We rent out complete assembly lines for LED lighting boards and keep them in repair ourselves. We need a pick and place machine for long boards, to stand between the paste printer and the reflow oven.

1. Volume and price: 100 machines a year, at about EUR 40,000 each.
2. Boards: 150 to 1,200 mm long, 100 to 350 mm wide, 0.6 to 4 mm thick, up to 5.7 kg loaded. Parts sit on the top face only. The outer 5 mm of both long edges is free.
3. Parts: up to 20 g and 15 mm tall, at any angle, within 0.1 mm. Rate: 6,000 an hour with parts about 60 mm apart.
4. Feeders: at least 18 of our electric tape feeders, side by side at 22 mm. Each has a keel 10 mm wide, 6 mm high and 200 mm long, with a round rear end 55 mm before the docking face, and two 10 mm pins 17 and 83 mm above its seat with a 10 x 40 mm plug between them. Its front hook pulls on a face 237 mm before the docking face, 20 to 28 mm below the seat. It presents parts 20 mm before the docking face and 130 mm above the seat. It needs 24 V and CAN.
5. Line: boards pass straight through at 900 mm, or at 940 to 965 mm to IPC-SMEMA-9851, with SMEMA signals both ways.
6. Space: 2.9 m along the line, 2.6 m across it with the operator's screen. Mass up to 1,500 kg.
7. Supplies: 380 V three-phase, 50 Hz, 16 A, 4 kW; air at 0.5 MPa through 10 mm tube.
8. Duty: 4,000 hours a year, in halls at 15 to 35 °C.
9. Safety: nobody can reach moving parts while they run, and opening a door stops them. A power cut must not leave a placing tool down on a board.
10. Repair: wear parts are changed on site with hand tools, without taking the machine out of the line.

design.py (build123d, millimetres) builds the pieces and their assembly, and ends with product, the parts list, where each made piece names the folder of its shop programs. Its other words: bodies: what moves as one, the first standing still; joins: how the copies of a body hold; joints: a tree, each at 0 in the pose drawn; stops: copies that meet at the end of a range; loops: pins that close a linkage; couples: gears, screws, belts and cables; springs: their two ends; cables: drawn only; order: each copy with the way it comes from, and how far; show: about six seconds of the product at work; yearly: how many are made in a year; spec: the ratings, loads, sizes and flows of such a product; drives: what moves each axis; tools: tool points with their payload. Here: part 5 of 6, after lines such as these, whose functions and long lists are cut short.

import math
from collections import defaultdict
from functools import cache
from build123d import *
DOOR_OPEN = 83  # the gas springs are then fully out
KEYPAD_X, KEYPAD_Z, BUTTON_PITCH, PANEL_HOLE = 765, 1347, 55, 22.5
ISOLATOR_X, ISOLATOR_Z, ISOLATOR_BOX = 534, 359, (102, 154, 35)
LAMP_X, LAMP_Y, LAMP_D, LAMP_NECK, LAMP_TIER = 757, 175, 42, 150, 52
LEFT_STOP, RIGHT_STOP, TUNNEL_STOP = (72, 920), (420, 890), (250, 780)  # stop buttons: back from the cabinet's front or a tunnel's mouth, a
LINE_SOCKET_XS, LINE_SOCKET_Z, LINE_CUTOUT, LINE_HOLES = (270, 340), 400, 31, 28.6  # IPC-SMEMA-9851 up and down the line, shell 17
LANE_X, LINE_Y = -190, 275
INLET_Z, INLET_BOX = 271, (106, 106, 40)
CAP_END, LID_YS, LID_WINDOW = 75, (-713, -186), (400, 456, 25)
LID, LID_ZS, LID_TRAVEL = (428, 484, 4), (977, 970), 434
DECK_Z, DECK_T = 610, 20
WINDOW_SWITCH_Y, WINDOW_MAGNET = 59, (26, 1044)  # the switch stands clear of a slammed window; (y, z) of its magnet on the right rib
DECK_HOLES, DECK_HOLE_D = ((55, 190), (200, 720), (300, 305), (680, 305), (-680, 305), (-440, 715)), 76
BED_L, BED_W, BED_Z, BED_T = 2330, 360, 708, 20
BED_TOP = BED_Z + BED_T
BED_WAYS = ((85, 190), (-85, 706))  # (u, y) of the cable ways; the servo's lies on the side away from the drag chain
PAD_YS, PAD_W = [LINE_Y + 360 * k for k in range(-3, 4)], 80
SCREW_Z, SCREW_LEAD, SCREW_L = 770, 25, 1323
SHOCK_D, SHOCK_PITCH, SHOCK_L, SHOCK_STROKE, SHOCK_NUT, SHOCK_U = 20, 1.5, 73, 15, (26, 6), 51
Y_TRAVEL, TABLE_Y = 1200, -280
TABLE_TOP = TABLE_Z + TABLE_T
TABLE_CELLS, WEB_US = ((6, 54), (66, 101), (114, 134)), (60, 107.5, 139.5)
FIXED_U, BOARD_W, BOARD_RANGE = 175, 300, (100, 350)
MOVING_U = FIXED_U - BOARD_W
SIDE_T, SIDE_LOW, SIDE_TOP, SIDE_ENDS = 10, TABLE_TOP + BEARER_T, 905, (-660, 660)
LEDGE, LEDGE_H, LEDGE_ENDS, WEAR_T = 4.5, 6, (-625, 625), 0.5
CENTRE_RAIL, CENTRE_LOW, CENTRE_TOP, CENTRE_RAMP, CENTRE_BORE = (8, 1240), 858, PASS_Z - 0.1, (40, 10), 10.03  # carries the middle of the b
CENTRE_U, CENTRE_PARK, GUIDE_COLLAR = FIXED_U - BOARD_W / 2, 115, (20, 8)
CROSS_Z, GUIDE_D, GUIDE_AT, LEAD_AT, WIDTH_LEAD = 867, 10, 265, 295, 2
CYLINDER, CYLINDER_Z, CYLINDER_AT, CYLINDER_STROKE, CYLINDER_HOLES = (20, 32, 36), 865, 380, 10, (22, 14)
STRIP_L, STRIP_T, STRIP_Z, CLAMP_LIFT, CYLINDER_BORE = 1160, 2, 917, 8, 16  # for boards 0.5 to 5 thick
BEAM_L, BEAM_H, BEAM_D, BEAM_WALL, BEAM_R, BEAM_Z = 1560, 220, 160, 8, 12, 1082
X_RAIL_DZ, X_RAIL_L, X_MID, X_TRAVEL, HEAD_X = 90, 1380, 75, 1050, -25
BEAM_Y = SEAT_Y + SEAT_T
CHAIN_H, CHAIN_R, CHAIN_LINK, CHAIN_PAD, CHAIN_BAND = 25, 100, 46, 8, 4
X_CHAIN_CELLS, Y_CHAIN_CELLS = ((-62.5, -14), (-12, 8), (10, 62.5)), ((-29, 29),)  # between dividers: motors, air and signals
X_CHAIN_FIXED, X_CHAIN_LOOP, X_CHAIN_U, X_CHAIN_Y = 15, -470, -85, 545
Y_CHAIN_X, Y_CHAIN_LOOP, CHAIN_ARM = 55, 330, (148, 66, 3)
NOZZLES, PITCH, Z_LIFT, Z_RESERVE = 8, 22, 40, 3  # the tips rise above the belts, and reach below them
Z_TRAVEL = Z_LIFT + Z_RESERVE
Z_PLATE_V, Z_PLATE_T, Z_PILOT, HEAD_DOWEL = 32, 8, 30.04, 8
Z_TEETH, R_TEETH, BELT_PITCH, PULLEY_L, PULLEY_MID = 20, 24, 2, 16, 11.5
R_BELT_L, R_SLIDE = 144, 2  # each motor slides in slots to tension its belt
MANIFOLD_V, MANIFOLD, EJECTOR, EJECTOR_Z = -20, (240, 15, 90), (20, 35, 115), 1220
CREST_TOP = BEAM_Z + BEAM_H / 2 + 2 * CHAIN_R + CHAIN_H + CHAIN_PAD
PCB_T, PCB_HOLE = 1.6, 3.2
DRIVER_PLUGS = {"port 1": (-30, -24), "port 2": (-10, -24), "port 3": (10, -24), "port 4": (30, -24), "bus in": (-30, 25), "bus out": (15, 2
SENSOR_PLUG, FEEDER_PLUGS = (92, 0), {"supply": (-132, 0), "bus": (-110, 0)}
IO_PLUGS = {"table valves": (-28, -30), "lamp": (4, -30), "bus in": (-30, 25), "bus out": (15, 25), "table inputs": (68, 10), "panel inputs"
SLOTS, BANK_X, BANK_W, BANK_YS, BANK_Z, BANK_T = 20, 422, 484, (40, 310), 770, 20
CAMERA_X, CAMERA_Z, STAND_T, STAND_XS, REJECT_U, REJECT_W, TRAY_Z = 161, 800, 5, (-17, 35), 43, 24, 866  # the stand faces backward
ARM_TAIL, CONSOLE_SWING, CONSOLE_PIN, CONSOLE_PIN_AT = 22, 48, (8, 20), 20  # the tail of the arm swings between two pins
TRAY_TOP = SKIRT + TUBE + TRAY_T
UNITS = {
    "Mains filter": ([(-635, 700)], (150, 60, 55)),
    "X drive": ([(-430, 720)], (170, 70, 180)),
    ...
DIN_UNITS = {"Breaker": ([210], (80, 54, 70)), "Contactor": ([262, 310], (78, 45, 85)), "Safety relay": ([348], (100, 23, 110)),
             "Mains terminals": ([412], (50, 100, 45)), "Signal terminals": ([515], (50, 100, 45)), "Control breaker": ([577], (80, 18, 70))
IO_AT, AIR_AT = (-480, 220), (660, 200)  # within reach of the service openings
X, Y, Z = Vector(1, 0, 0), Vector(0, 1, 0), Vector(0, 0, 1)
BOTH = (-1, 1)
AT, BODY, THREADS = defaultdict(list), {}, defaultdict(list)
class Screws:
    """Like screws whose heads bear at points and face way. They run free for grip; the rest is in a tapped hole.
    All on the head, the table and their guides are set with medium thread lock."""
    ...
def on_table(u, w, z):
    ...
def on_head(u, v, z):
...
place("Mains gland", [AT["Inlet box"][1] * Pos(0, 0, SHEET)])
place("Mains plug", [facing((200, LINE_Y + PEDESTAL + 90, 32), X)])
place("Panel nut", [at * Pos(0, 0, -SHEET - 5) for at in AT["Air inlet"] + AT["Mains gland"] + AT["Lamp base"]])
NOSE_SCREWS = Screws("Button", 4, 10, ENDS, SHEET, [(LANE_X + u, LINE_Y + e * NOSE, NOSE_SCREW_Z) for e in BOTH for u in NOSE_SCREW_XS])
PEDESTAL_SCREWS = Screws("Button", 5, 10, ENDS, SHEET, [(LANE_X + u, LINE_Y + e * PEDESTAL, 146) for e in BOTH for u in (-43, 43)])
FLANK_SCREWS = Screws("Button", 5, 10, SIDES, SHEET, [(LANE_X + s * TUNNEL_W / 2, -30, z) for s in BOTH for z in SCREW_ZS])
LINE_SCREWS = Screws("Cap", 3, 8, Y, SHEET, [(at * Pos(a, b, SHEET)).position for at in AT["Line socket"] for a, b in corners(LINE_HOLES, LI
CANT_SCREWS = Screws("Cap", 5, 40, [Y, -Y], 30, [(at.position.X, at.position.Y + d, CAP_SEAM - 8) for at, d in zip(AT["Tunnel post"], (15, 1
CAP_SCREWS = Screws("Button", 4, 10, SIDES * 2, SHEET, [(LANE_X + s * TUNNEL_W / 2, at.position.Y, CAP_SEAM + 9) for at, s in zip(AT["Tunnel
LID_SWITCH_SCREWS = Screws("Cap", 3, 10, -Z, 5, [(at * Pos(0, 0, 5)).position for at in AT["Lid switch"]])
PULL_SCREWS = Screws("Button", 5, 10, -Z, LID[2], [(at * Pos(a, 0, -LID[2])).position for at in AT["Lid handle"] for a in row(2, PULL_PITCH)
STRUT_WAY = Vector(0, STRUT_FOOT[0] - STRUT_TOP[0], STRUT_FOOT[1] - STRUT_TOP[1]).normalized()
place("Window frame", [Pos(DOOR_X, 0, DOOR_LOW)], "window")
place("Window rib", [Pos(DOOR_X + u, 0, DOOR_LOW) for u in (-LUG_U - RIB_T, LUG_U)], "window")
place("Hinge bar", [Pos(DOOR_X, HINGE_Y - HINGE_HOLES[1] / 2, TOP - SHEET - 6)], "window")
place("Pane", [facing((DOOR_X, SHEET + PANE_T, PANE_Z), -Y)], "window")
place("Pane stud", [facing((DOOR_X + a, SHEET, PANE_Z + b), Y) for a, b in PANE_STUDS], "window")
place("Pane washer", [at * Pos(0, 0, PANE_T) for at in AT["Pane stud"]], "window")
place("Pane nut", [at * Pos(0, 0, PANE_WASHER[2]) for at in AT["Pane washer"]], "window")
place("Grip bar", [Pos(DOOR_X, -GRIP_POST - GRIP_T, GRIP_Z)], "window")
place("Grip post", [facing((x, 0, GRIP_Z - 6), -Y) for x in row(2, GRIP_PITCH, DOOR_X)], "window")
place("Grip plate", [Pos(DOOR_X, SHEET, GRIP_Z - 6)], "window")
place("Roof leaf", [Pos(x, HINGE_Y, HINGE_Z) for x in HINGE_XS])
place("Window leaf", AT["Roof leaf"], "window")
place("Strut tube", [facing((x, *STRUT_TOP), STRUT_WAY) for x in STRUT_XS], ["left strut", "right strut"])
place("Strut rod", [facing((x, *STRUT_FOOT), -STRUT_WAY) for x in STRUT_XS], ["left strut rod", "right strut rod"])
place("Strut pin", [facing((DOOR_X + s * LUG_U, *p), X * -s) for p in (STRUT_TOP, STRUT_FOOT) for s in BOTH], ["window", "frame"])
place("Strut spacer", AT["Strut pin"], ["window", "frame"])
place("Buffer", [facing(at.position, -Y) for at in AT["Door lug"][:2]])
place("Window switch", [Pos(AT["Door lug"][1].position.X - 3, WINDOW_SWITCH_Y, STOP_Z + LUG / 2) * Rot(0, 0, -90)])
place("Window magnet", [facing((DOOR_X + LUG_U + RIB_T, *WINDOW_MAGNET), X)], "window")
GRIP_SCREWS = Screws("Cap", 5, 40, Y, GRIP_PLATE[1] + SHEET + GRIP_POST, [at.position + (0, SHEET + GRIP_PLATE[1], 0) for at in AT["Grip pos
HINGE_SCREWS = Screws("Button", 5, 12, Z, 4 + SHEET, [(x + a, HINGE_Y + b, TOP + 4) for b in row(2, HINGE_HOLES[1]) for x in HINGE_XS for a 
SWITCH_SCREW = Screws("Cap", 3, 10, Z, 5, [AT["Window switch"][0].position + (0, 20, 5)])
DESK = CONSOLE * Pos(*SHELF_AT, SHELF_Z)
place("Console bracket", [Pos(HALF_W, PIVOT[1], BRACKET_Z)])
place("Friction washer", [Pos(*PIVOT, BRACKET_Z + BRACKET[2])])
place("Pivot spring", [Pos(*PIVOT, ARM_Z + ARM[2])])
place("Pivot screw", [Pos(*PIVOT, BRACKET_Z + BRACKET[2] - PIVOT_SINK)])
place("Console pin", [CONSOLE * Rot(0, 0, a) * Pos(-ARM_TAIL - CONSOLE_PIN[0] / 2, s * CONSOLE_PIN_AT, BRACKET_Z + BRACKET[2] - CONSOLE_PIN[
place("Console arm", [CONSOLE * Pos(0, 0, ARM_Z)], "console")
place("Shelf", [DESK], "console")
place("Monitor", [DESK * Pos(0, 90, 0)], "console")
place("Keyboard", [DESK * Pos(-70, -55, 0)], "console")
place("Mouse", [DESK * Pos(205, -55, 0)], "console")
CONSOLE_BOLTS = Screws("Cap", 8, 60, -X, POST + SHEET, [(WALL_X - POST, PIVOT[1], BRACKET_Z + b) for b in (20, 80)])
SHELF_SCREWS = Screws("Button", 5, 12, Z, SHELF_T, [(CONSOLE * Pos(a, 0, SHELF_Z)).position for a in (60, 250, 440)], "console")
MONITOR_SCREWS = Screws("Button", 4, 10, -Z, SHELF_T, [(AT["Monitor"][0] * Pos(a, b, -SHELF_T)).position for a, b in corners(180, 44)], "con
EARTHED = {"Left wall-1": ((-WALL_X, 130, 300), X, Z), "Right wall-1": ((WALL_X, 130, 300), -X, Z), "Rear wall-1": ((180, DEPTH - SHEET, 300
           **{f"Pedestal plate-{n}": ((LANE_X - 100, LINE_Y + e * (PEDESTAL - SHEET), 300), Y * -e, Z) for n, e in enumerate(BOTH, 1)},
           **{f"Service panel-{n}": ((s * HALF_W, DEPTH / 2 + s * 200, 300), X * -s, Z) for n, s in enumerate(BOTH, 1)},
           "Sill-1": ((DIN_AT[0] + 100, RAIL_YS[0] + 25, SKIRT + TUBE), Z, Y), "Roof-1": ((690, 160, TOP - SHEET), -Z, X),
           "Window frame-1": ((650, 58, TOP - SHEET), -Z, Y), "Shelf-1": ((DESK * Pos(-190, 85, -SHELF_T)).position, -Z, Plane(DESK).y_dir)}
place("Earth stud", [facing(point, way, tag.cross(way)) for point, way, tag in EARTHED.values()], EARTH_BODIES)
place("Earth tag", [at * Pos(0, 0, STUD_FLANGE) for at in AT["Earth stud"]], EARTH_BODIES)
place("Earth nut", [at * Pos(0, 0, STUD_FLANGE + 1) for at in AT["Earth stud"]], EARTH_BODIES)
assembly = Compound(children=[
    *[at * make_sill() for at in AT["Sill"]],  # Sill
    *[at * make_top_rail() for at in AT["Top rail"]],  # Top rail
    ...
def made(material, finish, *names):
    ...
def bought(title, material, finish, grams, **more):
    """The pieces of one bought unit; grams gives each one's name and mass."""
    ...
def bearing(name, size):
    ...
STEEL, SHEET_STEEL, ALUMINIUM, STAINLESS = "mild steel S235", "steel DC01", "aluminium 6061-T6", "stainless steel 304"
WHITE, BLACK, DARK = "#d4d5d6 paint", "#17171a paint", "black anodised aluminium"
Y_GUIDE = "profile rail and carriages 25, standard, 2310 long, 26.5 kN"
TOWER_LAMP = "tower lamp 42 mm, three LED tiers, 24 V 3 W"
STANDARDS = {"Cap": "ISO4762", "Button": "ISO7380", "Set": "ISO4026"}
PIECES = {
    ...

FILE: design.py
    **made("stainless steel 303", "stainless steel", "Spline sleeve", "Nozzle holder", "Thrust spacer", "Bearing spacer", "Inner spacer", "Drive pulley"),
    **made(ALUMINIUM, "aluminium", "Bed plate", "Bed wall", "Bed end", "Servo plate", "Bearer", "Fixed rail", "Moving rail", "Centre rail", "Belt motor bracket", "Stop spacer", "Slider", "Spindle block",
           "Bank leg", "Feeder base", "Feeder upright", "Bank clamp", "Grip bar", "Grip post", "Console bracket", "Console arm"),
    **made(ALUMINIUM, DARK, "Hanger", "Nut bracket", "Tail support", "Thrust housing", "Thrust cover", "Outer post", "X stop", "Striker", "Carriage plate", "Head back", "Head cheek", "Z plate", "Reject tray"),
    **made("aluminium 6063-T6", "aluminium", "Table"),
    **made("aluminium 6063-T6", DARK, "Lid track"),
    **made("acrylic", "#2c3044 clear", "Lid"),
    **made("PC", "#24262e clear", "Pane", "Rear pane"),
    **made("FR4", "green plastic", "Driver board", "IO board", "Sensor board", "Feeder backplane"),
    **{name: {"bought": f"{STANDARDS[head]} M{d}x{length}", "finish": "zinc steel" if head == "Button" else "blackened steel"} for name, (head, d, length) in Screws.kinds.items()},
    **{name: {"bought": title} for name, title in (("Foot nut", "ISO4035 M20"), ("Clinch nut", "CLINCH M5"), ("Bed dowel", "ISO2338 6x16"), ("Console pin", "ISO2338 8x20"),
                                                   ("Head dowel", "ISO2338 8x20"), ("Slider magnet", "MAGNET 4x2"), ("Lid magnet", "MAGNET 6x3"), ("Window magnet", "MAGNET 6x3"),
                                                   ("Rail pin", "ISO2338 5x12"), ("Track pin", "ISO2338 5x12"), ("Carriage pin", "ISO2338 5x12"),
                                                   ("Z idler nut", "ISO10511 M4"), ("Pane nut", "ISO10511 M4"), ("Track nut", "ISO10511 M4"),
                                                   ("Earth nut", "ISO7040 M5"), ("Belt idler nut", "ISO7040 M5"))},
    **bearing("Tail bearing", "6004"), **bearing("Drive bearing", "6801"), **bearing("Sleeve bearing", "6800"), **bearing("Swivel bearing", "686"),
    **made("spring steel", "bright steel", "Return spring"),
    **bought("levelling foot M20 x 140, base 108, rubber pad, 1500 kg", "steel", "black paint", {"Foot": 1220}),
    **bought("urethane buffer 20 x 20, stud M6", "rubber", "black rubber", {"Buffer": 14}),
    **bought("hydraulic shock absorber M20 x 1.5, stroke 15, 59 J, to 5 m/s", "steel", "blackened steel", {"Shock absorber": 150}),
    **bought("thin lock nut M20 x 1.5", "steel", "zinc steel", {"Shock nut": 12}, threads=[{"male": False, "d": SHOCK_D, "pitch": SHOCK_PITCH, "from": [0, 0, 0], "to": [0, 0, SHOCK_NUT[1]]}]),
    **bought("laminated peel shim 9 x 24, 4 thick in leaves of 0.05, peeled to suit", "stainless steel", "stainless steel", {"Bed shim": 6}),
    **bought("laminated peel shim 13 x 40, 4 thick in leaves of 0.05, peeled to suit", "stainless steel", "stainless steel", {"Sole shim": 18}),
    **bought("pull dowel pin ISO 8735 10 x 40, hardened", "steel", "ground steel", {"Sole dowel": 22}),
    **bought("diamond dowel pin 10 m6 x 40 with pulling thread, hardened and ground", "steel", "ground steel", {"Diamond pin": 19}),
    **bought("diamond locating pin, shank 5 m6 x 8, head 4.95 x 4, hardened and ground", "steel", "ground steel", {"Carriage diamond pin": 1.6}),
    **bought("diamond dowel pin, shank 8 m6 x 11, head 7.95 x 9, hardened and ground", "steel", "ground steel", {"Head diamond pin": 6.6}),
    **bought("weld stud ISO 13918 M4 x 12, unplated", "steel", "bright steel", {"Pane stud": 1.3}),
    **bought("weld stud ISO 13918 M4 x 12, stainless", STAINLESS, "stainless steel", {"Track stud": 1.3}),
    **bought("thick washer DIN 7349 4.3 x 12 x 1.6", "steel", "zinc steel", {"Pane washer": 1.2}),
    **bought(Y_GUIDE, "bearing steel", "ground steel", {"Y rail": 7415, "Y block": 470}),
    **bought(Y_GUIDE, "PA6", "#1f7a45 plastic", {"Y block ends": 40}),
    **bought("profile rail and carriages 20, standard, 1380 long, 17.8 kN", "bearing steel", "ground steel", {"X rail": 3050, "X block": 300}),
    **bought("profile rail and carriage miniature 9, standard, 80 long, 1.86 kN", "bearing steel", "ground steel", {"Z rail": 30, "Z block": 16}),
    **bought("ball screw and nut 25 x 25, thread 1323 long, ground, journals k5, 16.6 kN", "bearing steel", "bright steel", {"Ball screw": 4900, "Ball nut": 658}),
    **bought("angular contact ball bearing 7004, 20 x 42 x 12, paired", "bearing steel", "ground steel", {"Thrust bearing inner": 22, "Thrust bearing outer": 46}),
    **bought("bearing lock nut M20 x 1", "steel", "blackened steel", {"Bearing nut": 40}, threads=[{"male": False, "d": 20, "pitch": 1, "from": [0, 0, 0], "to": [0, 0, 11]}]),
    **bought("disc coupling 44, clamp hubs 17 and 19, 10 N m", "aluminium", "aluminium", {"Y coupling": 150}),
    **bought("slit clamp collar 16 x 6, bore hexagon 8", "aluminium", "aluminium", {"Hex collar": 2.5}),
    **bought("slit clamp collar 10 x 20 x 8", "steel", "blackened steel", {"Guide collar": 14}),
    **bought("AC servo motor 80 mm, 750 W, 2.4 N m, 3000 rpm, 17-bit encoder", "aluminium", "black paint", {"Y servo": 1900, "Y servo rotor": 700}),
    **bought("servo motor 40 mm, 48 V 50 W, 0.16 N m, 3000 rpm, with encoder", "aluminium", "black paint", {"Z servo": 250, "Z servo rotor": 70}),
    **bought("hybrid stepper motor 28 x 32 with sockets and 14-bit absolute encoder, 0.67 A, 0.06 N m", "laminated steel", "black paint", {"R motor": 100, "R motor rotor": 22}),
    **bought("hybrid stepper motor 42 x 60 with socket and D shaft, 2 A, 0.65 N m", "laminated steel", "black paint", {"Belt motor": 420, "Belt motor rotor": 80}),
    **bought("centre-magnet linear motor, 260 N, 800 N peak", "steel", "black paint", {"X coil": 3200}),
    **bought("magnet rail 320 long for the centre-magnet linear motor", "steel", "stainless steel", {"Magnet track": 1650}),
    **bought("hollow ball spline 6 x 158, top end k5, and nut 12 x 21", "bearing steel", "ground steel", {"Spline shaft": 28, "Spline nut": 9}),
    **bought("lead screw and nut Tr10 x 2, ends turned to 8", "stainless steel", "bright steel", {"Lead screw": 230}),
    **bought("lead screw and nut Tr10 x 2, ends turned to 8", "phosphor bronze", "bronze", {"Lead nut": 20}),
    **bought("hardened and ground guide shaft 10 x 400", "hardened shaft steel", "chrome", {"Width guide": 247}),
    **bought("acetal collar bush 10 x 12 x 10", "acetal (POM)", "grey plastic", {"Guide bush": 0.8}),
    **bought("acetal collar bush 8 x 10 x 10", "acetal (POM)", "grey plastic", {"Lead bush": 0.6}),
    **bought("handwheel 50 with crank handle, bore 8", "bakelite", "black plastic", {"Width knob": 40}),
    **bought("timing pulley GT2, 20 teeth, 6 mm belt, bore 8", "aluminium 6061", "aluminium", {"Z pulley": 5, "Width pulley": 5}),
    **bought("timing pulley GT2, 24 teeth, 6 mm belt, bore 5", "aluminium 6061", "aluminium", {"R pulley": 8}),
    **bought("timing pulley GT2, 24 teeth, 6 mm belt, bore 10", "aluminium 6061", "aluminium", {"Spindle pulley": 6}),
    **bought("timing pulley GT2, 36 teeth, 6 mm belt, bore 5", "aluminium 6061", "aluminium", {"Motor pulley": 18}),
    **bought("timing pulley GT2, 36 teeth, 6 mm belt, bore hexagon 8", "aluminium 6061", "aluminium", {"Shaft pulley": 17}),
    **{name: bought(f"timing belt round-tooth 2 mm, 6 wide, endless, {length} long", "rubber", "black rubber", {name: round(length * 0.0075, 1)}, flexible=True)[name]
       for name, length in (("Short Z belt", 220), ("Long Z belt", 310), ("R belt", R_BELT_L), ("Width belt", 1228), ("Motor belt", 232))},
    **bought("antistatic flat belt 4 x 1 with polyester ply, endless, 2626 long", "rubber", "green rubber", {"Edge belt": 13}, flexible=True),  # grips with 22 N; the heaviest board drags with 7
    **bought("self-adhesive UHMW-PE slide tape 4.5 x 0.5, 1250 long", "UHMW-PE", "white plastic", {"Wear strip": 2.7}),
    **bought("flanged idler pulley 12 on an eccentric bush, for M4", "steel", "bright steel", {"Width idler": 5, "Width idler bush": 10}),
    **bought("toothed belt clip for a 2 mm belt", "aluminium", "aluminium", {"Belt clamp": 5}),
    **bought("flanged idler pulley 12 with ball bearing, on a stud M4", "steel", "bright steel", {"Z idler": 4, "Z idler stud": 5}),
    **bought("flanged idler pulley 20 with ball bearing, on a stud M5", "steel", "bright steel", {"Belt idler": 10, "Belt idler stud": 5}),
    **bought("shaft circlip DIN 471 12 x 1, groove 11.5 x 1.1", "spring steel", "blackened steel", {"Pulley circlip": 0.5}, flexible=True),
    **bought("slit clamp collar 6 x 14 x 6", "aluminium", "aluminium", {"Spring collar": 2}),
    **bought("rotary lip seal 6 x 10 x 2.5", "rubber NBR", "black rubber", {"Swivel seal": 0.2}),
    **bought("pick-up nozzle, cushioned ceramic tip 2.2, M5", "steel", "blackened steel", {"Nozzle": 4}),  # its tip gives 1.5 mm at 2 N; drawn rigid
    **bought("round push-in fitting M5 with inner hexagon, for 4 mm tube", "brass", "white plastic", {"Vacuum fitting": 3}),
    **bought("ejector manifold, eight stations", "aluminium", DARK, {"Manifold": 600}),
    **bought("vacuum ejector 0.35 MPa with valves 24 V 1 W, filter and 3.3 V vacuum sensor", "PBT-GF30", "#34343c plastic", {"Ejector": 85}),
    **bought("guided free-mount air cylinder 16 x 10 with switch, spring out", "aluminium", "aluminium", {"Air cylinder": 48, "Cylinder rod": 16}),
    **bought("block of three solenoid valves 3/2, 24 V 1 W", "aluminium", "light grey plastic", {"Table valves": 120}),
    **bought("air filter regulator with gauge, 0.5 MPa, pressure switch and dump valve 24 V 2 W", "aluminium", "light grey plastic", {"Air unit": 950}),
    **bought("junction box, three trunk glands wired core by core to twelve keyed sockets, 48 V, 8 A a contact, 60 A in all", "PBT-GF30", "light grey plastic", {"Head junction box": 110}),
    **bought("sensor junction box with keyed sockets, 24 V 4 A", "PBT-GF30", "light grey plastic", {"Table junction box": 60}),
    **bought("flat inductive sensor 24 V, NPN, 4 mm on aluminium", "PBT-GF30", "black plastic", {"Limit sensor": 6}),
    **bought("flat photoelectric sensor 24 V, NPN", "PBT-GF30", "black plastic", {"Board sensor": 6}),
    **bought("reed safety switch 24 V, two channels, closes at 12 mm, long body", "PBT-GF30", "yellow plastic", {"Window switch": 8}),
    **bought("reed safety switch 24 V, two channels, closes at 12 mm", "PBT-GF30", "black plastic", {"Lid switch": 8}),
    **bought("linear scale tape 8 x 1150, self-adhesive", "stainless steel", "gold", {"Scale tape": 20}),
    **bought("optical read head, 1 micron, 5 V", "zinc", "black paint", {"Read head": 60}),
    **bought("mark camera with lens and ring light, 24 V 4 W", "aluminium", DARK, {"Mark camera": 190}),
    **bought("part camera with lens and dished light, 24 V 8 W", "aluminium", DARK, {"Part camera": 260}),
    **bought("drag chain 25 x 133 with two dividers, bend radius 100, 1200 long, ends with brass inserts", "PA6", "black plastic", {"X chain": 850, "X chain run": 250}),
    **bought("drag chain 25 x 66, bend radius 100, 1000 long, ends with brass inserts", "PA6", "black plastic", {"Y chain": 250, "Y chain run": 360}),
    **bought("mains filter 380 V 16 A", "steel", "zinc steel", {"Mains filter": 1100}),
    **bought("linear servo drive 380 V 1.5 kW, 15 A peak, safe torque off, dynamic brake", "aluminium", "dark grey plastic", {"X drive": 1900}),
    **bought("servo drive 380 V 750 W, 9 A peak, safe torque off, dynamic brake", "aluminium", "dark grey plastic", {"Y drive": 1500}),
    **bought("four-axis servo drive 48 V, 5 A peak an axis, safe torque off", "aluminium", "dark grey plastic", {"Z drive": 900}),
    **bought("five-axis closed-loop stepper drive 48 V, 2.5 A an axis, safe torque off", "aluminium", "dark grey plastic", {"Stepper drive": 750}),
    **bought("enclosed power supply 48 V 2400 W, 50 A, 278 x 178 x 64", "aluminium", "aluminium", {"Motor supply": 3300}),
    **bought("enclosed power supply 24 V 200 W, 8.8 A, with mounting ears", "aluminium", "aluminium", {"Logic supply": 660}),
    **bought("industrial computer 230 V 300 W with motion, camera and light cards", "steel", "dark grey paint", {"Computer": 11000}),
    **bought("DIN rail 35 x 7.5, 460 long", "steel", "zinc steel", {"DIN rail": 150}),
    **bought("circuit breaker 3-pole 380 V 16 A, clip-on", "PA6", "light grey plastic", {"Breaker": 330}),
    **bought("circuit breaker 1-pole 230 V 6 A, clip-on", "PA6", "light grey plastic", {"Control breaker": 110}),
    **bought("contactor 3-pole 380 V 18 A with mirror contact, coil 24 V, clip-on", "PA6", "dark grey plastic", {"Contactor": 380}),
    **bought("safety relay 24 V, two channels, manual reset, feedback loop, instant and delayed contacts, clip-on", "PA6", "yellow plastic", {"Safety relay": 190}),
    **bought("terminal block 16 ways with earth bar, 32 A, clip-on", "PA6", "grey plastic", {"Mains terminals": 220}),
    **bought("two-tier terminal block 40 ways, 24 V 10 A, with four 2 A fuses, clip-on", "PA6", "grey plastic", {"Signal terminals": 220}),
    **bought("earthing weld stud M5 x 10, flange 14, unplated", "steel", "bright steel", {"Earth stud": 4}),
    **bought("crimp ring tag for M5, 2.5 mm2", "copper", "zinc steel", {"Earth tag": 2}),
    **bought("mains plug IEC 60309, five poles, 380 V 16 A", "PA6", "red plastic", {"Mains plug": 190}),
    **bought("grommet for a 25 mm hole, bore 20", "rubber", "black rubber", {"Grommet": 3}),
    **bought("grommet for a 76 mm hole in 20 mm plate, bore 71", "rubber", "black rubber", {"Deck grommet": 20}),
    **bought("spacer sleeve 3.2 x 6 x 8", "PA6", "white plastic", {"Board spacer": 0.2}),
    **bought("spacer sleeve 3.2 x 6 x 6.4", "PA6", "white plastic", {"Backplane spacer": 0.2}),
    **bought("spacer sleeve 3.2 x 6 x 25", "PA6", "white plastic", {"Long spacer": 0.6}),
    **bought("axial fan 120 x 120 x 25, 24 V 4 W", "PBT-GF30", "black plastic", {"Fan": 150}),
    **{f"{name} button": bought("push button head 22 mm", "ABS", colour + " plastic", {f"{name} button": 14})[f"{name} button"]
       for name, colour in (("Start", "#1c2a26"), ("Pause", "yellow"), ("Reset", "white"))},
    **bought("key switch head 22 mm", "zinc", "chrome", {"Key switch": 45}),
    **bought("emergency stop head 22 mm, 40 mm mushroom, twist release", "ABS", "red plastic", {"Stop button": 35}),
    **bought("contact block with ring nut, two contacts, 24 V 3 A", "PA6", "black plastic", {"Contact block": 30}),
    **bought("isolator handle, lockable, 22 mm hole", "PA6", "#c0281e plastic", {"Isolator": 55}),
    **bought("isolator front plate 72 x 72", "ABS", "#e08a1e plastic", {"Isolator plate": 15}),
    **bought("isolator switch body 3-pole 380 V 32 A", "PA6", "grey plastic", {"Isolator body": 190}),
    **bought("SMEMA line socket, 14 pins, shell 17, flange with M3 inserts", "PA6", "black plastic", {"Line socket": 24}),
    **bought("bulkhead push-in fitting, 10 mm tube", "brass", "chrome", {"Air inlet": 70}),
    **bought("cable gland M22 x 1.5, cable 9 to 13 mm", "PA6", "black plastic", {"Mains gland": 12}),
    **bought("panel nut M22 x 1.5", "brass", "chrome", {"Panel nut": 10}, threads=[{"male": False, "d": 22, "pitch": 1.5, "from": [0, 0, 0], "to": [0, 0, 5]}]),
    **{name: bought(TOWER_LAMP, "PC", colour + " plastic", {name: grams})[name] for name, colour, grams in (
        ("Lamp base", "#a8404a", 45), ("Lamp stem", "light grey", 110), ("Green tier", "#3cc850", 45), ("Amber tier", "#f0b428", 45), ("Red tier", "#e03038", 45), ("Lamp cap", "light grey", 10))},
    **bought("die-cast hinge 50 x 52, for M5", "zinc", "chrome", {"Roof leaf": 45, "Window leaf": 35}),
    **bought("gas spring with eyes 6/15, stroke 150, length 365, 150 N", "steel", "black paint", {"Strut tube": 90, "Strut rod": 47}),
    **bought("shoulder screw 6 x 12, M5, ISO 7379, 12.9", "steel", "blackened steel", {"Strut pin": 6}),
    **bought("spacer sleeve 6.2 x 10 x 5.5", "PA6", "white plastic", {"Strut spacer": 0.3}),
    **bought("shoulder screw 16 x 70, M12, ISO 7379, 12.9", "steel", "blackened steel", {"Pivot screw": 160}),
    **bought("friction washer 16.3 x 44 x 3", "PA6", "black plastic", {"Friction washer": 5}),
    **bought("disc spring 16.3 x 31.5 x 1.75, 2.45 high, pressed to 2 with 3.4 kN", "spring steel", "blackened steel", {"Pivot spring": 8}),  # drawn as a flat ring
    **bought("bridge handle 94, brass inserts M5", "PA6", "black plastic", {"Lid handle": 30}),
    **bought("touch monitor 23 inch on its stand, foot with M4 inserts, 230 V 30 W", "ABS", "#16171b plastic", {"Monitor": 4200}),
    **bought("USB keyboard", "ABS", "#16171b plastic", {"Keyboard": 520}),
    **bought("USB mouse", "ABS", "#16171b plastic", {"Mouse": 90}),
}


# ---------------------------------------------------------------- joins
def every(*pieces):
    return [f"{piece}-{k + 1}" for piece in pieces for k in range(len(AT[piece]))]


def joined(how, piece, other, *numbers):
    """Joins each copy of piece to the copy of other that is listed for it, or to the one of its own number."""
    return [[name, f"{other}-{n}", how] for name, n in zip(every(piece), numbers or range(1, 99)) if n]


JOINS = [
    # Base and portal: MIG fillets
    *(j for n in (1, 2) for j in joined("weld", "Cross rail", "Sill", n, n, n) + joined("weld", "Cross rail", "Top rail", 0, 0, 0, n, n, n, n)),
    *joined("weld", "Front stringer", "Sill", 1, 1), *joined("weld", "Front stringer", "Top rail", 0, 0, 1, 1), *joined("weld", "Front stringer", "End rail", 1, 1, 3, 3),
    *joined("weld", "Rear stringer", "Sill", 2, 2), *joined("weld", "Rear stringer", "Top rail", 0, 0, 2, 2), *joined("weld", "Rear stringer", "End rail", 2, 2, 4, 4),
    *(j for rail in ("Sill", "Top rail") for j in joined("weld", "Leg", rail, 1, 1, 1, 2, 2, 2)),
    *(j for n in (1, 3) for j in joined("weld", "Leg", "End rail", *[0] * 6, n, n, n + 1, n + 1)),
    *joined("weld", "Foot plate", "Sill", 1, 1, 1, 2, 2, 2), *joined("weld", "Foot plate", "End rail", *[0] * 6, 1, 1, 2, 2),
    *joined("weld", "Top rail", "Deck", 1, 1), *joined("weld", "Packer", "End rail", 3, 4), *joined("weld", "Spine", "Deck", 1, 1),
    *(j for n in (1, 2) for j in joined("weld", "Packer", "Spine", n, n) + joined("weld", "Bed pad", "Spine", *[n] * len(PAD_YS)) + joined("weld", "Roof tie", "Roof rail", n, n)),
    *([name, "Deck-1", "weld"] for name in every("Post", "Console post", "Tunnel post", "Column pad")),
    *joined("weld", "Post", "Roof rail", 1, 1, 2, 2, 1, 1), *joined("weld", "Console post", "Roof tie", 2), *joined("weld", "Door lug", "Post", 5, 6, 5, 6),
    *joined("weld", "Column", "Sole plate"), *([name, "Beam-1", "weld"] for name in every("Column", "Rail seat", "Magnet seat")),
    # Covers: TIG stitches, dressed
    *joined("weld", "Left pillar", "Left wall"), *joined("weld", "Right pillar", "Right wall"), *joined("weld", "Isolator box", "Apron"),
    *joined("weld", "Inlet box", "Pedestal plate"), *joined("weld", "Nose plate", "Pedestal plate"),
    *(j for side, n in (("Button side", 1), ("Front tunnel side", 1), ("Rear tunnel side", 2)) for plate in ("Nose plate", "Pedestal plate") for j in joined("weld", side, plate, n, n)),
    *joined("weld", "Button side", "Front cant rail", 1), *joined("weld", "Front tunnel side", "Front cant rail", 2), *joined("weld", "Rear cant rail", "Rear tunnel side"),
    *joined("weld", "Front cap", "Cap bar", 1), *joined("weld", "Rear cap", "Cap bar", 2),
    *([name, "Window frame-1", "weld"] for name in every("Window rib", "Hinge bar", "Grip plate")),
    *([stud, cover, "weld"] for stud, cover in zip(every("Earth stud"), EARTHED)),
    *([name, "Window frame-1", "weld"] for name in every("Pane stud")), *([name, "Front cap-1", "weld"] for name in every("Track stud")),
    # Acrylic tape and retaining compound; the tape is drawn without its thickness
    *joined("glue", "Wear strip", "Moving rail", 1), *joined("glue", "Wear strip", "Fixed rail", 0, 1), *joined("glue", "Scale tape", "Rail seat", 2),
    *joined("glue", "Spline nut", "Spline sleeve"), *joined("glue", "Slider magnet", "Slider"), *joined("glue", "Lid magnet", "Lid"), *joined("glue", "Window magnet", "Window rib", 2),
    # Press fits; bought bushes, seals, clinch nuts and k5 journals are drawn without their oversize
    *([name, f"{wall} wall-1", "press"] for name, wall in zip(every("Clinch nut"), ["Left"] * 4 + ["Right"] * 4 + ["Rear"] * 8)),
    *joined("press", "Sole dowel", "Column pad"), *joined("press", "Head dowel", "Carriage plate"), *joined("press", "Head diamond pin", "Carriage plate"), *joined("press", "Tail bearing inner", "Ball screw"),
    *joined("press", "Diamond pin", "Column pad", 2), *joined("press", "Carriage diamond pin", "Carriage plate"), *joined("press", "Rail pin", "Rail seat", *[1] * 6, *[2] * 6),
    *([name, seat, "press"] for pin, seat in (("Bed dowel", "Bed plate-1"), ("Track pin", "Magnet seat-1"), ("Carriage pin", "Carriage plate-1"), ("Console pin", "Console bracket-1")) for name in every(pin)),
    *joined("press", "Sleeve bearing outer", "Spindle block", *[1] * 2 * NOZZLES), *joined("press", "Swivel bearing outer", "Slider"),
    *joined("press", "Swivel bearing inner", "Spline shaft"), *joined("press", "Swivel seal", "Slider"),
    *joined("press", "Guide bush", "Moving rail", 1, 1), *joined("press", "Lead bush", "Outer post", 1, 2), *joined("press", "Lead bush", "Fixed rail", 0, 0, 1, 1),
    *joined("press", "Moving rail", "Drive bearing outer", 1), *joined("press", "Fixed rail", "Drive bearing outer", 2),
    # Clamp hubs and clips
    *joined("clamp", "Y coupling", "Ball screw"), *joined("clamp", "Y coupling", "Y servo rotor"),
    *joined("clamp", "Hex collar", "Hex shaft"), *joined("clamp", "Guide collar", "Width guide", 1, 2, 1, 2), *joined("clamp", "Spring collar", "Spline shaft"),
    *([name, "DIN rail-1", "clamp"] for name in every(*DIN_UNITS)),
    *([name, "Shelf-1", "rests"] for name in every("Keyboard", "Mouse")),
]


# ---------------------------------------------------------------- motion
def joint(name, kind, on, moves, at, axis, limits=None, **more):
    return {"name": name, "type": kind, "on": on, "moves": moves, "at": list(at), "axis": list(axis), **({"range": list(limits)} if limits else {}), **more}


def spot(piece, n=1, offset=(0, 0, 0)):
    """Where a point of a copy lies in the machine."""
    return (AT[piece][n - 1] * Pos(offset)).position


X_RANGE = [X_MID + s * X_TRAVEL / 2 - HEAD_X for s in BOTH]
Y_RANGE = [LINE_Y + s * Y_TRAVEL / 2 - TABLE_Y for s in BOTH]
WIDTH_RANGE = [BOARD_W - w for w in BOARD_RANGE[::-1]]
CENTRE_RANGE = [MOVING_U + LEDGE + 0.2 + CENTRE_RAIL[0] / 2 - CENTRE_U, CENTRE_PARK - CENTRE_RAIL[0] / 2 - CENTRE_U]
JOINTS = [
    joint("x", "slide", "frame", "head", spot("X coil"), X, X_RANGE),
    joint("y", "slide", "frame", "table", spot("Ball nut"), Y, Y_RANGE),
    joint("y screw", "hinge", "frame", "y screw", spot("Ball screw"), Y),
    # Set by its handwheel, under a lid or the open window; the lead screws lock themselves, at a lead angle of 4 degrees
    joint("width", "slide", "table", "moving rail", spot("Guide bush"), X, WIDTH_RANGE, after={"centre rail": CENTRE_RANGE[1]}),
    joint("centre rail", "slide", "table", "centre rail", on_table(CENTRE_U, -GUIDE_AT, CROSS_Z), X, CENTRE_RANGE, holds_by=[CENTRE_SET_SCREWS.copies[0], "Width guide-1"]),
    joint("width idler", "hinge", "table", "width idler", spot("Width idler"), X),
    *(joint(name, "hinge", "table", name, spot("Lead screw", n), X) for n, name in enumerate(LEADS, 1)),
    joint("belts", "hinge", "table", "belt shaft", spot("Drive pulley", 2), X),
    joint("belt rotor", "hinge", "table", "belt rotor", spot("Belt motor"), X),
    joint("pulley slide", "slide", "belt shaft", "sliding pulley", spot("Drive pulley"), X),
    joint("moving idler", "hinge", "moving rail", "moving idler", spot("Belt idler", 1), X),
    joint("fixed idler", "hinge", "table", "fixed idler", spot("Belt idler", 2), X),
    *(joint(name, "slide", on, name, spot("Air cylinder", n), Z, [-stroke, 0]) for name, on, n, stroke in (
        ("moving clamp", "moving rail", 1, CLAMP_LIFT), ("fixed clamp", "table", 3, CLAMP_LIFT), ("board stop", "table", 5, CYLINDER_STROKE))),
    *(j for k in EACH for j in (
        joint(f"z{k}", "slide", "head", f"slider {k}", spot("Z block", k), Z, [-Z_TRAVEL, 0], after={"x": LANE_X - HEAD_X}),  # once the head is clear of the board rail
        joint(f"r{k}", "hinge", "head", f"sleeve {k}", spot("Spline sleeve", k), Z),
        joint(f"spline {k}", "slide", f"sleeve {k}", f"spindle {k}", spot("Spline nut", k), Z),
        joint(f"z rotor {k}", "hinge", "head", f"z rotor {k}", spot("Z servo", k), Y),
        joint(f"z idler {k}", "hinge", "head", f"z idler {k}", spot("Z idler", k), Y))),
    *(joint(f"r rotor {k}", "hinge", "head", f"r rotor {k}", spot("R motor", k), Z) for k in PAIRS),
    joint("window", "hinge", "frame", "window", spot("Roof leaf"), -X, [0, DOOR_OPEN], holds_by=["Strut tube-1", "Strut rod-1"]),
    *(j for n, side in enumerate(("left", "right"), 1) for j in (
        joint(f"{side} strut", "hinge", "window", f"{side} strut", spot("Strut tube", n), X),
        joint(f"{side} strut rod", "slide", f"{side} strut", f"{side} strut rod", spot("Strut rod", n), STRUT_WAY))),
    *(joint(name, "slide", "frame", name, spot("Lid", n), way, [0, LID_TRAVEL]) for n, (name, way) in enumerate(zip(LIDS, (Y, -Y)), 1)),
    joint("console", "hinge", "frame", "console", spot("Pivot screw"), Z, [0, CONSOLE_SWING], holds_by=["Friction washer-1", "Console arm-1"]),
]

LOOPS = [
    *({"between": [f"slider {k}", f"spindle {k}"], "at": list(spot("Slider", k)), "axis": list(Z)} for k in EACH),
    {"between": ["moving rail", "sliding pulley"], "at": list(spot("Drive pulley")), "axis": list(X)},
    *({"between": [f"{side} strut rod", "frame"], "at": list(spot("Strut rod", n)), "axis": list(X)} for n, side in enumerate(("left", "right"), 1)),
]
Z_BELTS = [f"{'Short' if k % 2 else 'Long'} Z belt-{(k + 1) // 2}" for k in EACH]
COUPLES = [
    {"follows": "y screw", "drive": "y", "ratio": -360 / SCREW_LEAD, "between": ["Ball screw-1", "Ball nut-1"], "unit": True},
    {"follows": LEADS[0], "drive": "width", "ratio": -360 / WIDTH_LEAD, "between": ["Lead screw-1", "Lead nut-1"], "unit": True},
    {"follows": LEADS[1], "drive": LEADS[0], "between": ["Width pulley-2", "Width pulley-1"], "belt": "Width belt-1"},
    {"follows": "width idler", "drive": LEADS[0], "between": ["Width idler-1", "Width pulley-1"], "belt": "Width belt-1"},
    {"follows": "belt rotor", "drive": "belts", "between": ["Motor pulley-1", "Shaft pulley-1"], "belt": "Motor belt-1"},
    {"follows": "moving idler", "drive": "belts", "between": ["Belt idler-1", "Drive pulley-1"], "belt": "Edge belt-1"},
    {"follows": "fixed idler", "drive": "belts", "between": ["Belt idler-2", "Drive pulley-2"], "belt": "Edge belt-2"},
    *(c for k, belt in zip(EACH, Z_BELTS) for c in (
        {"follows": f"z rotor {k}", "drive": f"z{k}", "ratio": -360 / (Z_TEETH * BELT_PITCH), "cable": True},
        {"follows": f"z idler {k}", "drive": f"z rotor {k}", "between": [f"Z idler-{k}", f"Z pulley-{k}"], "belt": belt})),
    *(c for k in PAIRS for c in (
        {"follows": f"r rotor {k}", "drive": f"r{2 * k - 1}", "between": [f"R pulley-{k}", f"Spindle pulley-{2 * k - 1}"], "belt": f"R belt-{k}"},
        {"follows": f"r{2 * k}", "drive": f"r rotor {k}", "between": [f"Spindle pulley-{2 * k}", f"R pulley-{k}"], "belt": f"R belt-{k}"})),
]
DRIVES = [
    {"joint": "x", "by": ["Magnet track-2", "X coil-1"], "rated": 260, "peak": 800, "speed": 2000},  # the coil runs over all four tracks
    {"joint": "y", "by": ["Y servo-1", "Y servo rotor-1"], "rated": 540, "peak": 1600, "speed": 800},
    *({"joint": f"z{k}", "by": [f"Z servo-{k}", f"Z servo rotor-{k}"], "rated": 24, "peak": 70, "speed": 1000} for k in EACH),
    *({"joint": f"r{2 * k - 1}", "by": [f"R motor-{k}", f"R motor rotor-{k}"], "rated": 0.04, "peak": 0.06, "speed": 3600} for k in PAIRS),
    {"joint": "belts", "by": ["Belt motor-1", "Belt motor rotor-1"], "rated": 0.5, "peak": 0.65, "speed": 2800},
    *({"joint": name, "by": [f"Air cylinder-{n}", f"Cylinder rod-{n}"], "rated": force, "peak": force, "speed": 100}
      for name, n, force in (("moving clamp", 1, 120), ("fixed clamp", 3, 120), ("board stop", 5, 60))),  # each clamp has two cylinders of 60 N, of which one is named
]


def nozzles(z):
    return {f"z{k}": z for k in EACH}


def turns(angle):
    return {f"r{2 * k - 1}": angle for k in PAIRS}


SHOW = [
    {"move": {"belts": -1440}, "seconds": 0.6},  # a board runs in to the stop
    {"move": {"moving clamp": PCB_T - CLAMP_LIFT, "fixed clamp": PCB_T - CLAMP_LIFT, "board stop": -CYLINDER_STROKE, "x": BANK_X - HEAD_X, "y": 250}, "seconds": 0.9},
    {"move": nozzles(-Z_LIFT), "seconds": 0.3}, {"move": nozzles(0), "seconds": 0.3},  # pick together
    {"move": {"x": LANE_X - HEAD_X, **turns(90)}, "seconds": 0.8},  # over the part camera to the board
    *({"move": {**nozzles(0), f"z{k}": 3 - Z_LIFT, "y": 250 + 60 * k}, "seconds": 0.25} for k in EACH),  # place one by one
    {"move": {**nozzles(0), **turns(0), "y": Y_RANGE[1]}, "seconds": 0.7},
    {"move": {"moving clamp": 0, "fixed clamp": 0, "belts": -2880, "x": 0}, "seconds": 0.6},  # the board leaves
    {"move": {"y": 0, "board stop": 0}, "seconds": 1.5},
]


# ---------------------------------------------------------------- cables and air lines
# Each is drawn as one sheath for all its cores; plugs, ties and the chains' strain relief combs are left out
POWER, MOTOR, SIGNAL, FEEDBACK, EARTH, AIR = "black rubber", "#d9701e rubber", "grey rubber", "#2f4f9a rubber", "green and yellow rubber", "white plastic"
LOFT_Z, UNDER_Z = 436, 660  # the lowest run above the trays; runs across the deck


def cable(d, finish, *way):
    """A cable along corner points, bent at 3.5 d unless a fourth number gives the radius. A name changes the body."""
    body, stops = "frame", []
    for item in way:
        if isinstance(item, str):
            body = item
        else:
            stops.append((body, Vector(tuple(item)[:3]), (*item, 3.5 * d)[3]))
    runs = [(b[1] - a[1]).normalized() for a, b in zip(stops, stops[1:])]
    through = [(stops[0][0], stops[0][1], runs[0])]
    for (body, corner, r), before, after in zip(stops[1:], runs, runs[1:]):
        reach = r * math.tan(math.radians(before.get_angle(after)) / 2)
        through += [(body, corner - before * reach, before), (body, corner + after * reach, after)] if reach > 1 else [(body, corner, after)]
    through.append((stops[-1][0], stops[-1][1], runs[-1]))
    return {"d": d, "finish": finish, "through": [[body, [round(v, 2) for v in p], [round(v, 3) for v in w]] for body, p, w in through]}


def terminal(unit, along=0, n=1, copy=1):
    """A terminal on top of an electrical unit; on the rail, n is the side."""
    if unit in UNITS:
        length, _, height = UNITS[unit][1]
        return spot(unit, n, (12 - length / 2, along, height + 8))
    length, _, height = DIN_UNITS[unit][1]
    return spot(unit, copy, (n * 3 / 8 * length, along, 0.65 * height))


def header(board, name):
    """A connector of a driver board."""
    return spot("Driver board", board, (*DRIVER_PLUGS[name], PCB_T))


def io_port(name):
    return spot("IO board", 1, (*IO_PLUGS[name], PCB_T))


def air_outlet(n):
    return spot("Air unit", 1, (12 * n - 4, 52, 128))


def across(start, end, lane):
    """The corners that lead from above start to end, in one of the lanes above the trays."""
    (x, y), z = tuple(start)[:2], LOFT_Z + 6 * lane
    turn = [(x, end.Y, z)] if min(abs(x - end.X), abs(y - end.Y)) > 70 else []
    return [(x, y, z), *turn, (end.X, end.Y, z), end]


def jumper(d, finish, start, end, lane):
    return cable(d, finish, start, *across(start, end, lane))


def below(hole, dx, dy, end, lane, z=UNDER_Z):
    """Down through a hole in the deck, and on to end."""
    x, y = DECK_HOLES[hole][0] + dx, DECK_HOLES[hole][1] + dy
    return [(x, y, z), *across((x, y), end, lane)]


def to_head(name, finish, source, lane, *way):
    """A line from source along the beam and through its place in the X chain; way goes on in the head's (u, v, z)."""
    d, side = CHAIN_PLACES[name]
    (x, back), y, low, far = DECK_HOLES[1], X_CHAIN_Y + side, BEAM_Z + (BEAM_H + CHAIN_H) / 2, X_CHAIN_LOOP - CHAIN_R
    riser = below(1, -0.42 * side, 12 * (list(CHAIN_PLACES).index(name) % 3 - 1), source, lane)[::-1]
    return cable(d, finish, *riser, (x - side, back, low - 200), (x - side, back, low), (x - side, y, low), (far, y, low, CHAIN_R - 0.5), (far, y, TOW_Z, CHAIN_R - 0.5),
                 "head", (HEAD_X + X_CHAIN_U, y, TOW_Z), (HEAD_X + TOW_U + side, y, TOW_Z), on_head(TOW_U + side, 170, TOW_Z), *(on_head(*p) for p in way))


def to_table(d, finish, side, source, lane, *way):
    """From source through the Y chain; way goes on in the table's (u, w, z)."""
    x, low, far = Y_CHAIN_X + side, DECK_Z + CHAIN_H / 2, Y_CHAIN_LOOP + CHAIN_R
    return cable(d, finish, *below(0, side, 0, source, lane, low)[::-1], (x, far, low, CHAIN_R - 0.5), (x, far, low + 2 * CHAIN_R, CHAIN_R - 0.5),
                 "table", (x, TABLE_Y, low + 2 * CHAIN_R), (x, TABLE_Y + way[0][1], low + 2 * CHAIN_R), *(on_table(*p) for p in way))


def head_lead(d, finish, *way):
    return cable(d, finish, "head", *(p if isinstance(p, (str, Vector)) else on_head(*p) for p in way))


def table_lead(d, finish, *way):
    return cable(d, finish, "table", *(p if isinstance(p, str) else on_table(*p) for p in way))


def head_port(box, column, level, v):
    """Forward from v into a socket of a junction box on the head."""
    at = spot("Head junction box", box, (HEAD_PORTS[column], -14 * level, 21))
    return [(at.X - HEAD_X, v, at.Z), (at.X - HEAD_X, at.Y - LINE_Y, at.Z)]


def board_port(board, name, v):
    """Back from v into a connector of a driver board on the head."""
    at = header(board, name)
    return [(at.X - HEAD_X, v, at.Z), (at.X - HEAD_X, at.Y - LINE_Y, at.Z)]


def table_port(unit, number, u):
    """Sideways from u into a port of a unit on the table."""
    w = spot(unit).Y - TABLE_Y + TABLE_PORTS[number]
    return [(u, w, PORT_LEVEL), (WEB_US[2] + math.copysign(13, u - WEB_US[2]), w, PORT_LEVEL)]


def to_moving_rail(d, finish, unit, number, end, z):
    """In a slack loop under the moving rail to one of its cylinders."""
    start, u = table_port(unit, number, 95)[::-1], MOVING_U - SIDE_T - 14
    w = start[0][1] + (150 if unit == "Table valves" else 40)
    return table_lead(d, finish, *start, (20, w, PORT_LEVEL), "moving rail", (u, w, PORT_LEVEL), (u, w, z), (u, end * (CYLINDER_AT - CYLINDER[1] / 2), z))


def to_console(d, side, end, lane, *way, finish=POWER):
    """From a unit on the shelf, over its rear edge, down behind the bracket and through the grommet."""
    points, hole = [(DESK * Pos(p)).position for p in way], spot("Grommet") + (0, *side)
    under = [(DESK * Pos(x, way[-1][1], -34 - side[0])).position for x in (way[-1][0], -240)]
    drop = hole + (45 - side[1], 0, 0)
    return cable(d, finish, "console", *points, *under, "frame", drop + (0, 0, 115), drop, hole - (60, 0, 0), *below(3, 2 * side[1], 2 * side[0] - 12, end, lane, hole.Z))


# Diameters of the lines in each cell of the X chain from front to back, which share its spare width evenly
CHAIN_LINES = ({"camera": 6.5, "scale": 4.5, "R encoders": 9, "Z encoders 1": 9, "Z encoders 2": 9, "bus": 6}, {"air 1": 8, "air 2": 8}, {"Z motors 1": 11, "Z motors 2": 11, "R motors": 9, "X motor": 10})
CHAIN_PLACES = {name: (d, -b + sum(list(lines.values())[:k]) + d / 2 + (k + 0.5) * (b - a - sum(lines.values())) / len(lines))
                for (a, b), lines in zip(X_CHAIN_CELLS[::-1], CHAIN_LINES) for k, (name, d) in enumerate(lines.items())}
TOW_U, TOW_Z, PORT_LEVEL = 12, CREST_TOP - CHAIN_PAD - CHAIN_H / 2, TABLE_TOP + 7
SERVO_V = Z_PLATE_V + Z_PLATE_T + 71
CHAIN_U = Y_CHAIN_X - LANE_X
ISOLATOR_BACK = spot("Isolator body", 1, (0, 0, -70))
SUPPLY_U, SUPPLY_V = (NOZZLES + 1) * PITCH / 2, MANIFOLD_V + MANIFOLD[1] / 2

BACKS = [spot("Contact block", n, (0, 0, -46)) for n in range(1, len(AT["Contact block"]) + 1)]
*LOW_TAGS, BASE_TAG, ROOF_TAG, WINDOW_TAG, SHELF_TAG = (spot("Earth tag", n + 1, (0, 18, 3)) for n in range(len(EARTHED)))
SHELF_TAG = Plane(DESK).to_local_coords(SHELF_TAG)
CRAWL_Z = BED_Z - 9  # between spines and bed
CABINET_CABLES = [
    # Mains
    cable(12, POWER, spot("Mains plug"), *((LANE_X, spot("Mains plug").Y, z) for z in (32, INLET_Z)), (LANE_X, 1050, INLET_Z), (LANE_X, 900, 330), (LANE_X, 770, 330), (300, 770, 330), (300, 230, 330),
          (ISOLATOR_X - 14, 230, ISOLATOR_BACK.Z), ISOLATOR_BACK - (14, 0, 0)),
    cable(9, POWER, ISOLATOR_BACK + (14, 0, 0), ISOLATOR_BACK + (14, 55, 0), *across(ISOLATOR_BACK + (14, 55, 0), terminal("Breaker"), 7)),
    jumper(9, POWER, terminal("Breaker", 0, -1), terminal("Mains filter", -12), 7),
    jumper(9, POWER, terminal("Mains filter", 12), terminal("Mains terminals", 40, -1), 5),
    jumper(9, POWER, terminal("Mains terminals", -10, -1), terminal("Contactor", 0, -1), -14),
    cable(7, POWER, terminal("Contactor", -8), terminal("Contactor", -8) + Z * 50, terminal("Contactor", 8, 1, 2) + Z * 50, terminal("Contactor", 8, 1, 2)),
    *(jumper(d, POWER, terminal("Contactor", a, -1, 2), end, lane) for d, a, end, lane in (
        (8, -17, terminal("X drive", -20), 4), (8, -8, terminal("Y drive", -20), 2), (8, 1, terminal("Motor supply", -20), 0), (6, 9, terminal("Logic supply", -35, 2), -2))),
    *(jumper(6, POWER, terminal("Mains terminals", a), end, lane) for a, end, lane in ((20, terminal("Logic supply", -35), -4), (-20, terminal("Computer", -140), 1))),
    cable(4, EARTH, BASE_TAG, BASE_TAG + (0, 52, 6), *across(BASE_TAG + Y * 52, terminal("Mains terminals", 0), -14)),
    *(jumper(3.5, POWER, terminal("Mains terminals", 30, s), terminal("Control breaker", 0, s), -18) for s in BOTH),
    # Earth leads of the covers
    *(jumper(3.5, EARTH, tag, terminal("Mains terminals", 4 * k - 47, -1), 8) for k, tag in enumerate(LOW_TAGS)),
    cable(3.5, EARTH, ROOF_TAG, (730, 160, ROOF_TAG.Z), (730, 160, UNDER_Z), *below(3, -20, -18, terminal("Mains terminals", 5, -1), 8)),
    cable(3.5, EARTH, "window", WINDOW_TAG, (650, 92, WINDOW_TAG.Z), "frame", (650, 92, 1480), (650, 150, 1480), (724, 150, 1480), (724, 150, UNDER_Z), *below(3, -25, -12, terminal("Mains terminals", 10, -1), 8)),
    # 48 V and 24 V
    *(jumper(9, POWER, terminal("Motor supply", a), end, lane) for a, end, lane in (
        (10, terminal("Z drive", -13), -1), (22, terminal("Z drive", -13, 2), 1), (34, terminal("Stepper drive", -13), 2))),
    jumper(5, POWER, terminal("Logic supply", 30), terminal("Signal terminals", 45), -3),
    *(cable(3, POWER, spot("Fan", n, (40, 52, 25)), spot("Fan", n, (40, 52, 115)), *across(spot("Fan", n, (40, 52, 115)), terminal("Signal terminals", 42 - 6 * n), 5)) for n in (1, 2)),
    # Motion bus from drive to drive, and the I/O board
    *(jumper(4, SIGNAL, a, b, lane) for a, b, lane in (
        (terminal("Computer", 140), terminal("X drive", 24), 0), (terminal("X drive", -10), terminal("Y drive", 20), -1), (terminal("Y drive", -11), terminal("Z drive", 16), -4),
        (terminal("Z drive", -7), terminal("Z drive", 16, 2), -9), (terminal("Z drive", -7, 2), terminal("Stepper drive", 16), -9),
        (terminal("Computer", -120), terminal("Signal terminals", 16), 3), (terminal("Signal terminals", 16, -1), io_port("bus in"), -7))),
    *(jumper(4, SIGNAL, terminal("Signal terminals", -45 + 6 * k), io_port(name), -2 - k) for k, name in enumerate(("table inputs", "panel inputs", "lamp", "table valves"))),
    jumper(3, SIGNAL, spot("Air unit", 1, (21, 0, 158)), terminal("Signal terminals", 24), 4),
    *(cable(6, SIGNAL, spot("Line socket", n, (0, 0, -22)), (x, 830, LINE_SOCKET_Z), *across((x, 760), terminal("Computer", 70 + 12 * n), 2)) for n, x in enumerate(LINE_SOCKET_XS, 1)),
    cable(10, AIR, spot("Air inlet", 1, (0, 0, -5)), (LANE_X, AIR_AT[1], INLET_Z), (40, AIR_AT[1], TRAY_TOP + 108), spot("Air unit", 1, (-40, 0, 108))),
    # Stop circuit, buttons and lamp
    *(jumper(4, SIGNAL, terminal("Safety relay", 5 * n - 14), terminal("Contactor", 17, -1, n), -11 - n) for n in (1, 2)),  # coil and mirror contact
    *(jumper(4, SIGNAL, a, b, lane) for a, b, lane in (  # safe torque off, two channels, from drive to drive
        (terminal("Safety relay", 4), terminal("X drive", 18), 3), (terminal("X drive", -26), terminal("Y drive", 15), 1), (terminal("Y drive", -15), terminal("Z drive", -17), -2),
        (terminal("Z drive", -17) + X * 5, terminal("Z drive", -17, 2), -7), (terminal("Z drive", -17, 2) + X * 5, terminal("Stepper drive", -17), -7))),
    jumper(4, SIGNAL, terminal("Safety relay", 10), spot("Air unit", 1, (20, 33, 160)), 6),  # dump valve
    jumper(3, SIGNAL, terminal("Safety relay", 8, -1), terminal("Signal terminals", -45, -1), -16),
    cable(5, SIGNAL, BACKS[4], (757, *RIGHT_STOP), (757, RIGHT_STOP[0], 800), (785, RIGHT_STOP[0], 700), (785, 331, 700), *below(3, 0, 26, terminal("Safety relay", -8, -1), 6, 700)),
    cable(5, SIGNAL, BACKS[5], (-757, *LEFT_STOP), (-757, LEFT_STOP[0], UNDER_Z), (-757, 331, UNDER_Z), *below(4, 0, 26, terminal("Safety relay", 0, -1), 6)),
    *(cable(5, SIGNAL, back, (LANE_X + u, back.Y, back.Z), *((LANE_X + a, back.Y, z) for a in dict.fromkeys((u, lane))), (LANE_X + lane, DECK_HOLES[5][1] + 4 * dy, z),
            *below(5, dx, dy, terminal("Safety relay", 2 * k + 2, -1), 7, z))
      for k, (back, u, lane, z, dx, dy) in enumerate(((BACKS[6], -225, -225, UNDER_Z, 10, -26), (BACKS[7], -225, -225, UNDER_Z, 0, 28), (BACKS[8], 225, -205, CRAWL_Z, 12, 26)))),
    cable(4, SIGNAL, spot("Window switch", 1, (0, 6, 4)), spot("Window switch", 1, (0, 66, 4)), (749.5, WINDOW_SWITCH_Y, UNDER_Z), (749.5, 200, UNDER_Z), *below(3, 10, -26, terminal("Safety relay", 0), 5)),
    *(cable(4, SIGNAL, back, back + (0, 18 + 6 * k, 0), (KEYPAD_X + 5 * k - 5, back.Y + 18 + 6 * k, UNDER_Z), (KEYPAD_X + 5 * k - 5, 220, UNDER_Z), *below(3, 18 + 4 * k, 6 * k - 20, end, 2 + k))
      for k, (back, end) in enumerate(zip(BACKS[2::-1], (terminal("Safety relay", 8), terminal("Signal terminals", -12), terminal("Signal terminals", -6))))),
    *(cable(3, POWER, start, start + (0, 20, 0), start + (0, 50, -10), *((a, CAP_END + 10, start.Z - 10) for a in (start.X, x)), (x, CAP_END + 10, UNDER_Z), (x, 330, UNDER_Z), *below(hole, 10, 25, terminal("Safety relay", a, -1), 4))
      for start, x, hole, a in ((spot("Lid switch", 1, (24, 0, 4)), -500, 4, -4), (spot("Lid switch", 2, (-6, 0, 4)), 112, 2, 4))),
    cable(4, SIGNAL, BACKS[3], BACKS[3] + (0, 190, 0), *across(BACKS[3] + (0, 190, 0), terminal("Computer", -90), 0)),
    cable(5, SIGNAL, spot("Lamp base", 1, (0, 0, -14)), (LAMP_X, LAMP_Y, UNDER_Z + 20), *below(3, -12, -24, terminal("Signal terminals", 0), 1, UNDER_Z + 20)),
    # Y servo and limit sensors. The loop of the Y chain rolls along the right of the bed, from its fixed end to y = 1030; no line crosses there
    *(cable(d, finish, spot("Y servo", 1, (51, 0, z)), spot("Y servo", 1, (u, 0, z)),
            (LANE_X - u, DECK_HOLES[5][1] + dy, CRAWL_Z), *below(5, 0, dy, terminal("Y drive", a), lane, CRAWL_Z))
      for d, finish, z, u, dy, a, lane in ((9, MOTOR, -83, 83, -7, 0, 6), (6, FEEDBACK, -103, 78, 7, 10, 4))),
    *(cable(2.5, SIGNAL, (LANE_X + 72, y + 15, BED_TOP + 4), *((LANE_X + u, a, z) for a, z in ((y + 15, BED_TOP + 4), (BED_WAYS[0][1], BED_TOP + 4), (BED_WAYS[0][1], CRAWL_Z))),
            *below(0, 2 * (u - 85), -20, terminal("Computer", 2 * u - 240), 5, CRAWL_Z)) for y, u in zip(Y_SENSOR_YS, (88, 85, 82))),
    *(cable(2.5, SIGNAL, spot("Limit sensor", 6 - k, (15, 6, 4)), spot("Limit sensor", 6 - k, (15, 18 + 4 * k, 4)),
            *((790 + 4 * k, y, z) for y, z in ((BEAM_Y - 4, BEAM_Z + 53 + 4 * k), (BEAM_Y - 4, UNDER_Z), (320 - 4 * k, UNDER_Z))), *below(3, 24, 15 - 4 * k, terminal("Computer", 6 * k - 50), 3)) for k in range(3)),
    # Feeder bank, part camera and console
    *(cable(d, finish, spot("Feeder backplane", 1, (*FEEDER_PLUGS[name], 0)), spot("Feeder backplane", 1, (*FEEDER_PLUGS[name], -38)), *below(2, dx, 0, end, lane))
      for d, finish, name, dx, end, lane in ((6, POWER, "supply", -12, terminal("Logic supply", 30, 2), 4), (4, SIGNAL, "bus", 12, terminal("Computer", -25), 6))),
    cable(5, SIGNAL, spot("Part camera", 1, (0, 0, -22)), (CAMERA_X, LINE_Y, UNDER_Z), *below(2, 0, -22, terminal("Computer", -10), 7)),
    to_console(6, (-4, -4), terminal("Computer", 10), 8, (-40, 120, 60), (-40, 180, 60)),
    to_console(6, (4, -4), terminal("Mains terminals", 40), 8, (-25, 120, 60), (-25, 190, 60)),
    to_console(3, (-3, 4), terminal("Computer", 25), 7, (-160, 15, 4), (-160, 160, 4)),
    to_console(3, (3, 4), terminal("Computer", 35), 6, (205, 0, 4), (205, 160, 4)),
    to_console(3.5, (0, 7.5), terminal("Mains terminals", 15, -1), 8, tuple(SHELF_TAG), tuple(SHELF_TAG + Y * 14), finish=EARTH),
]
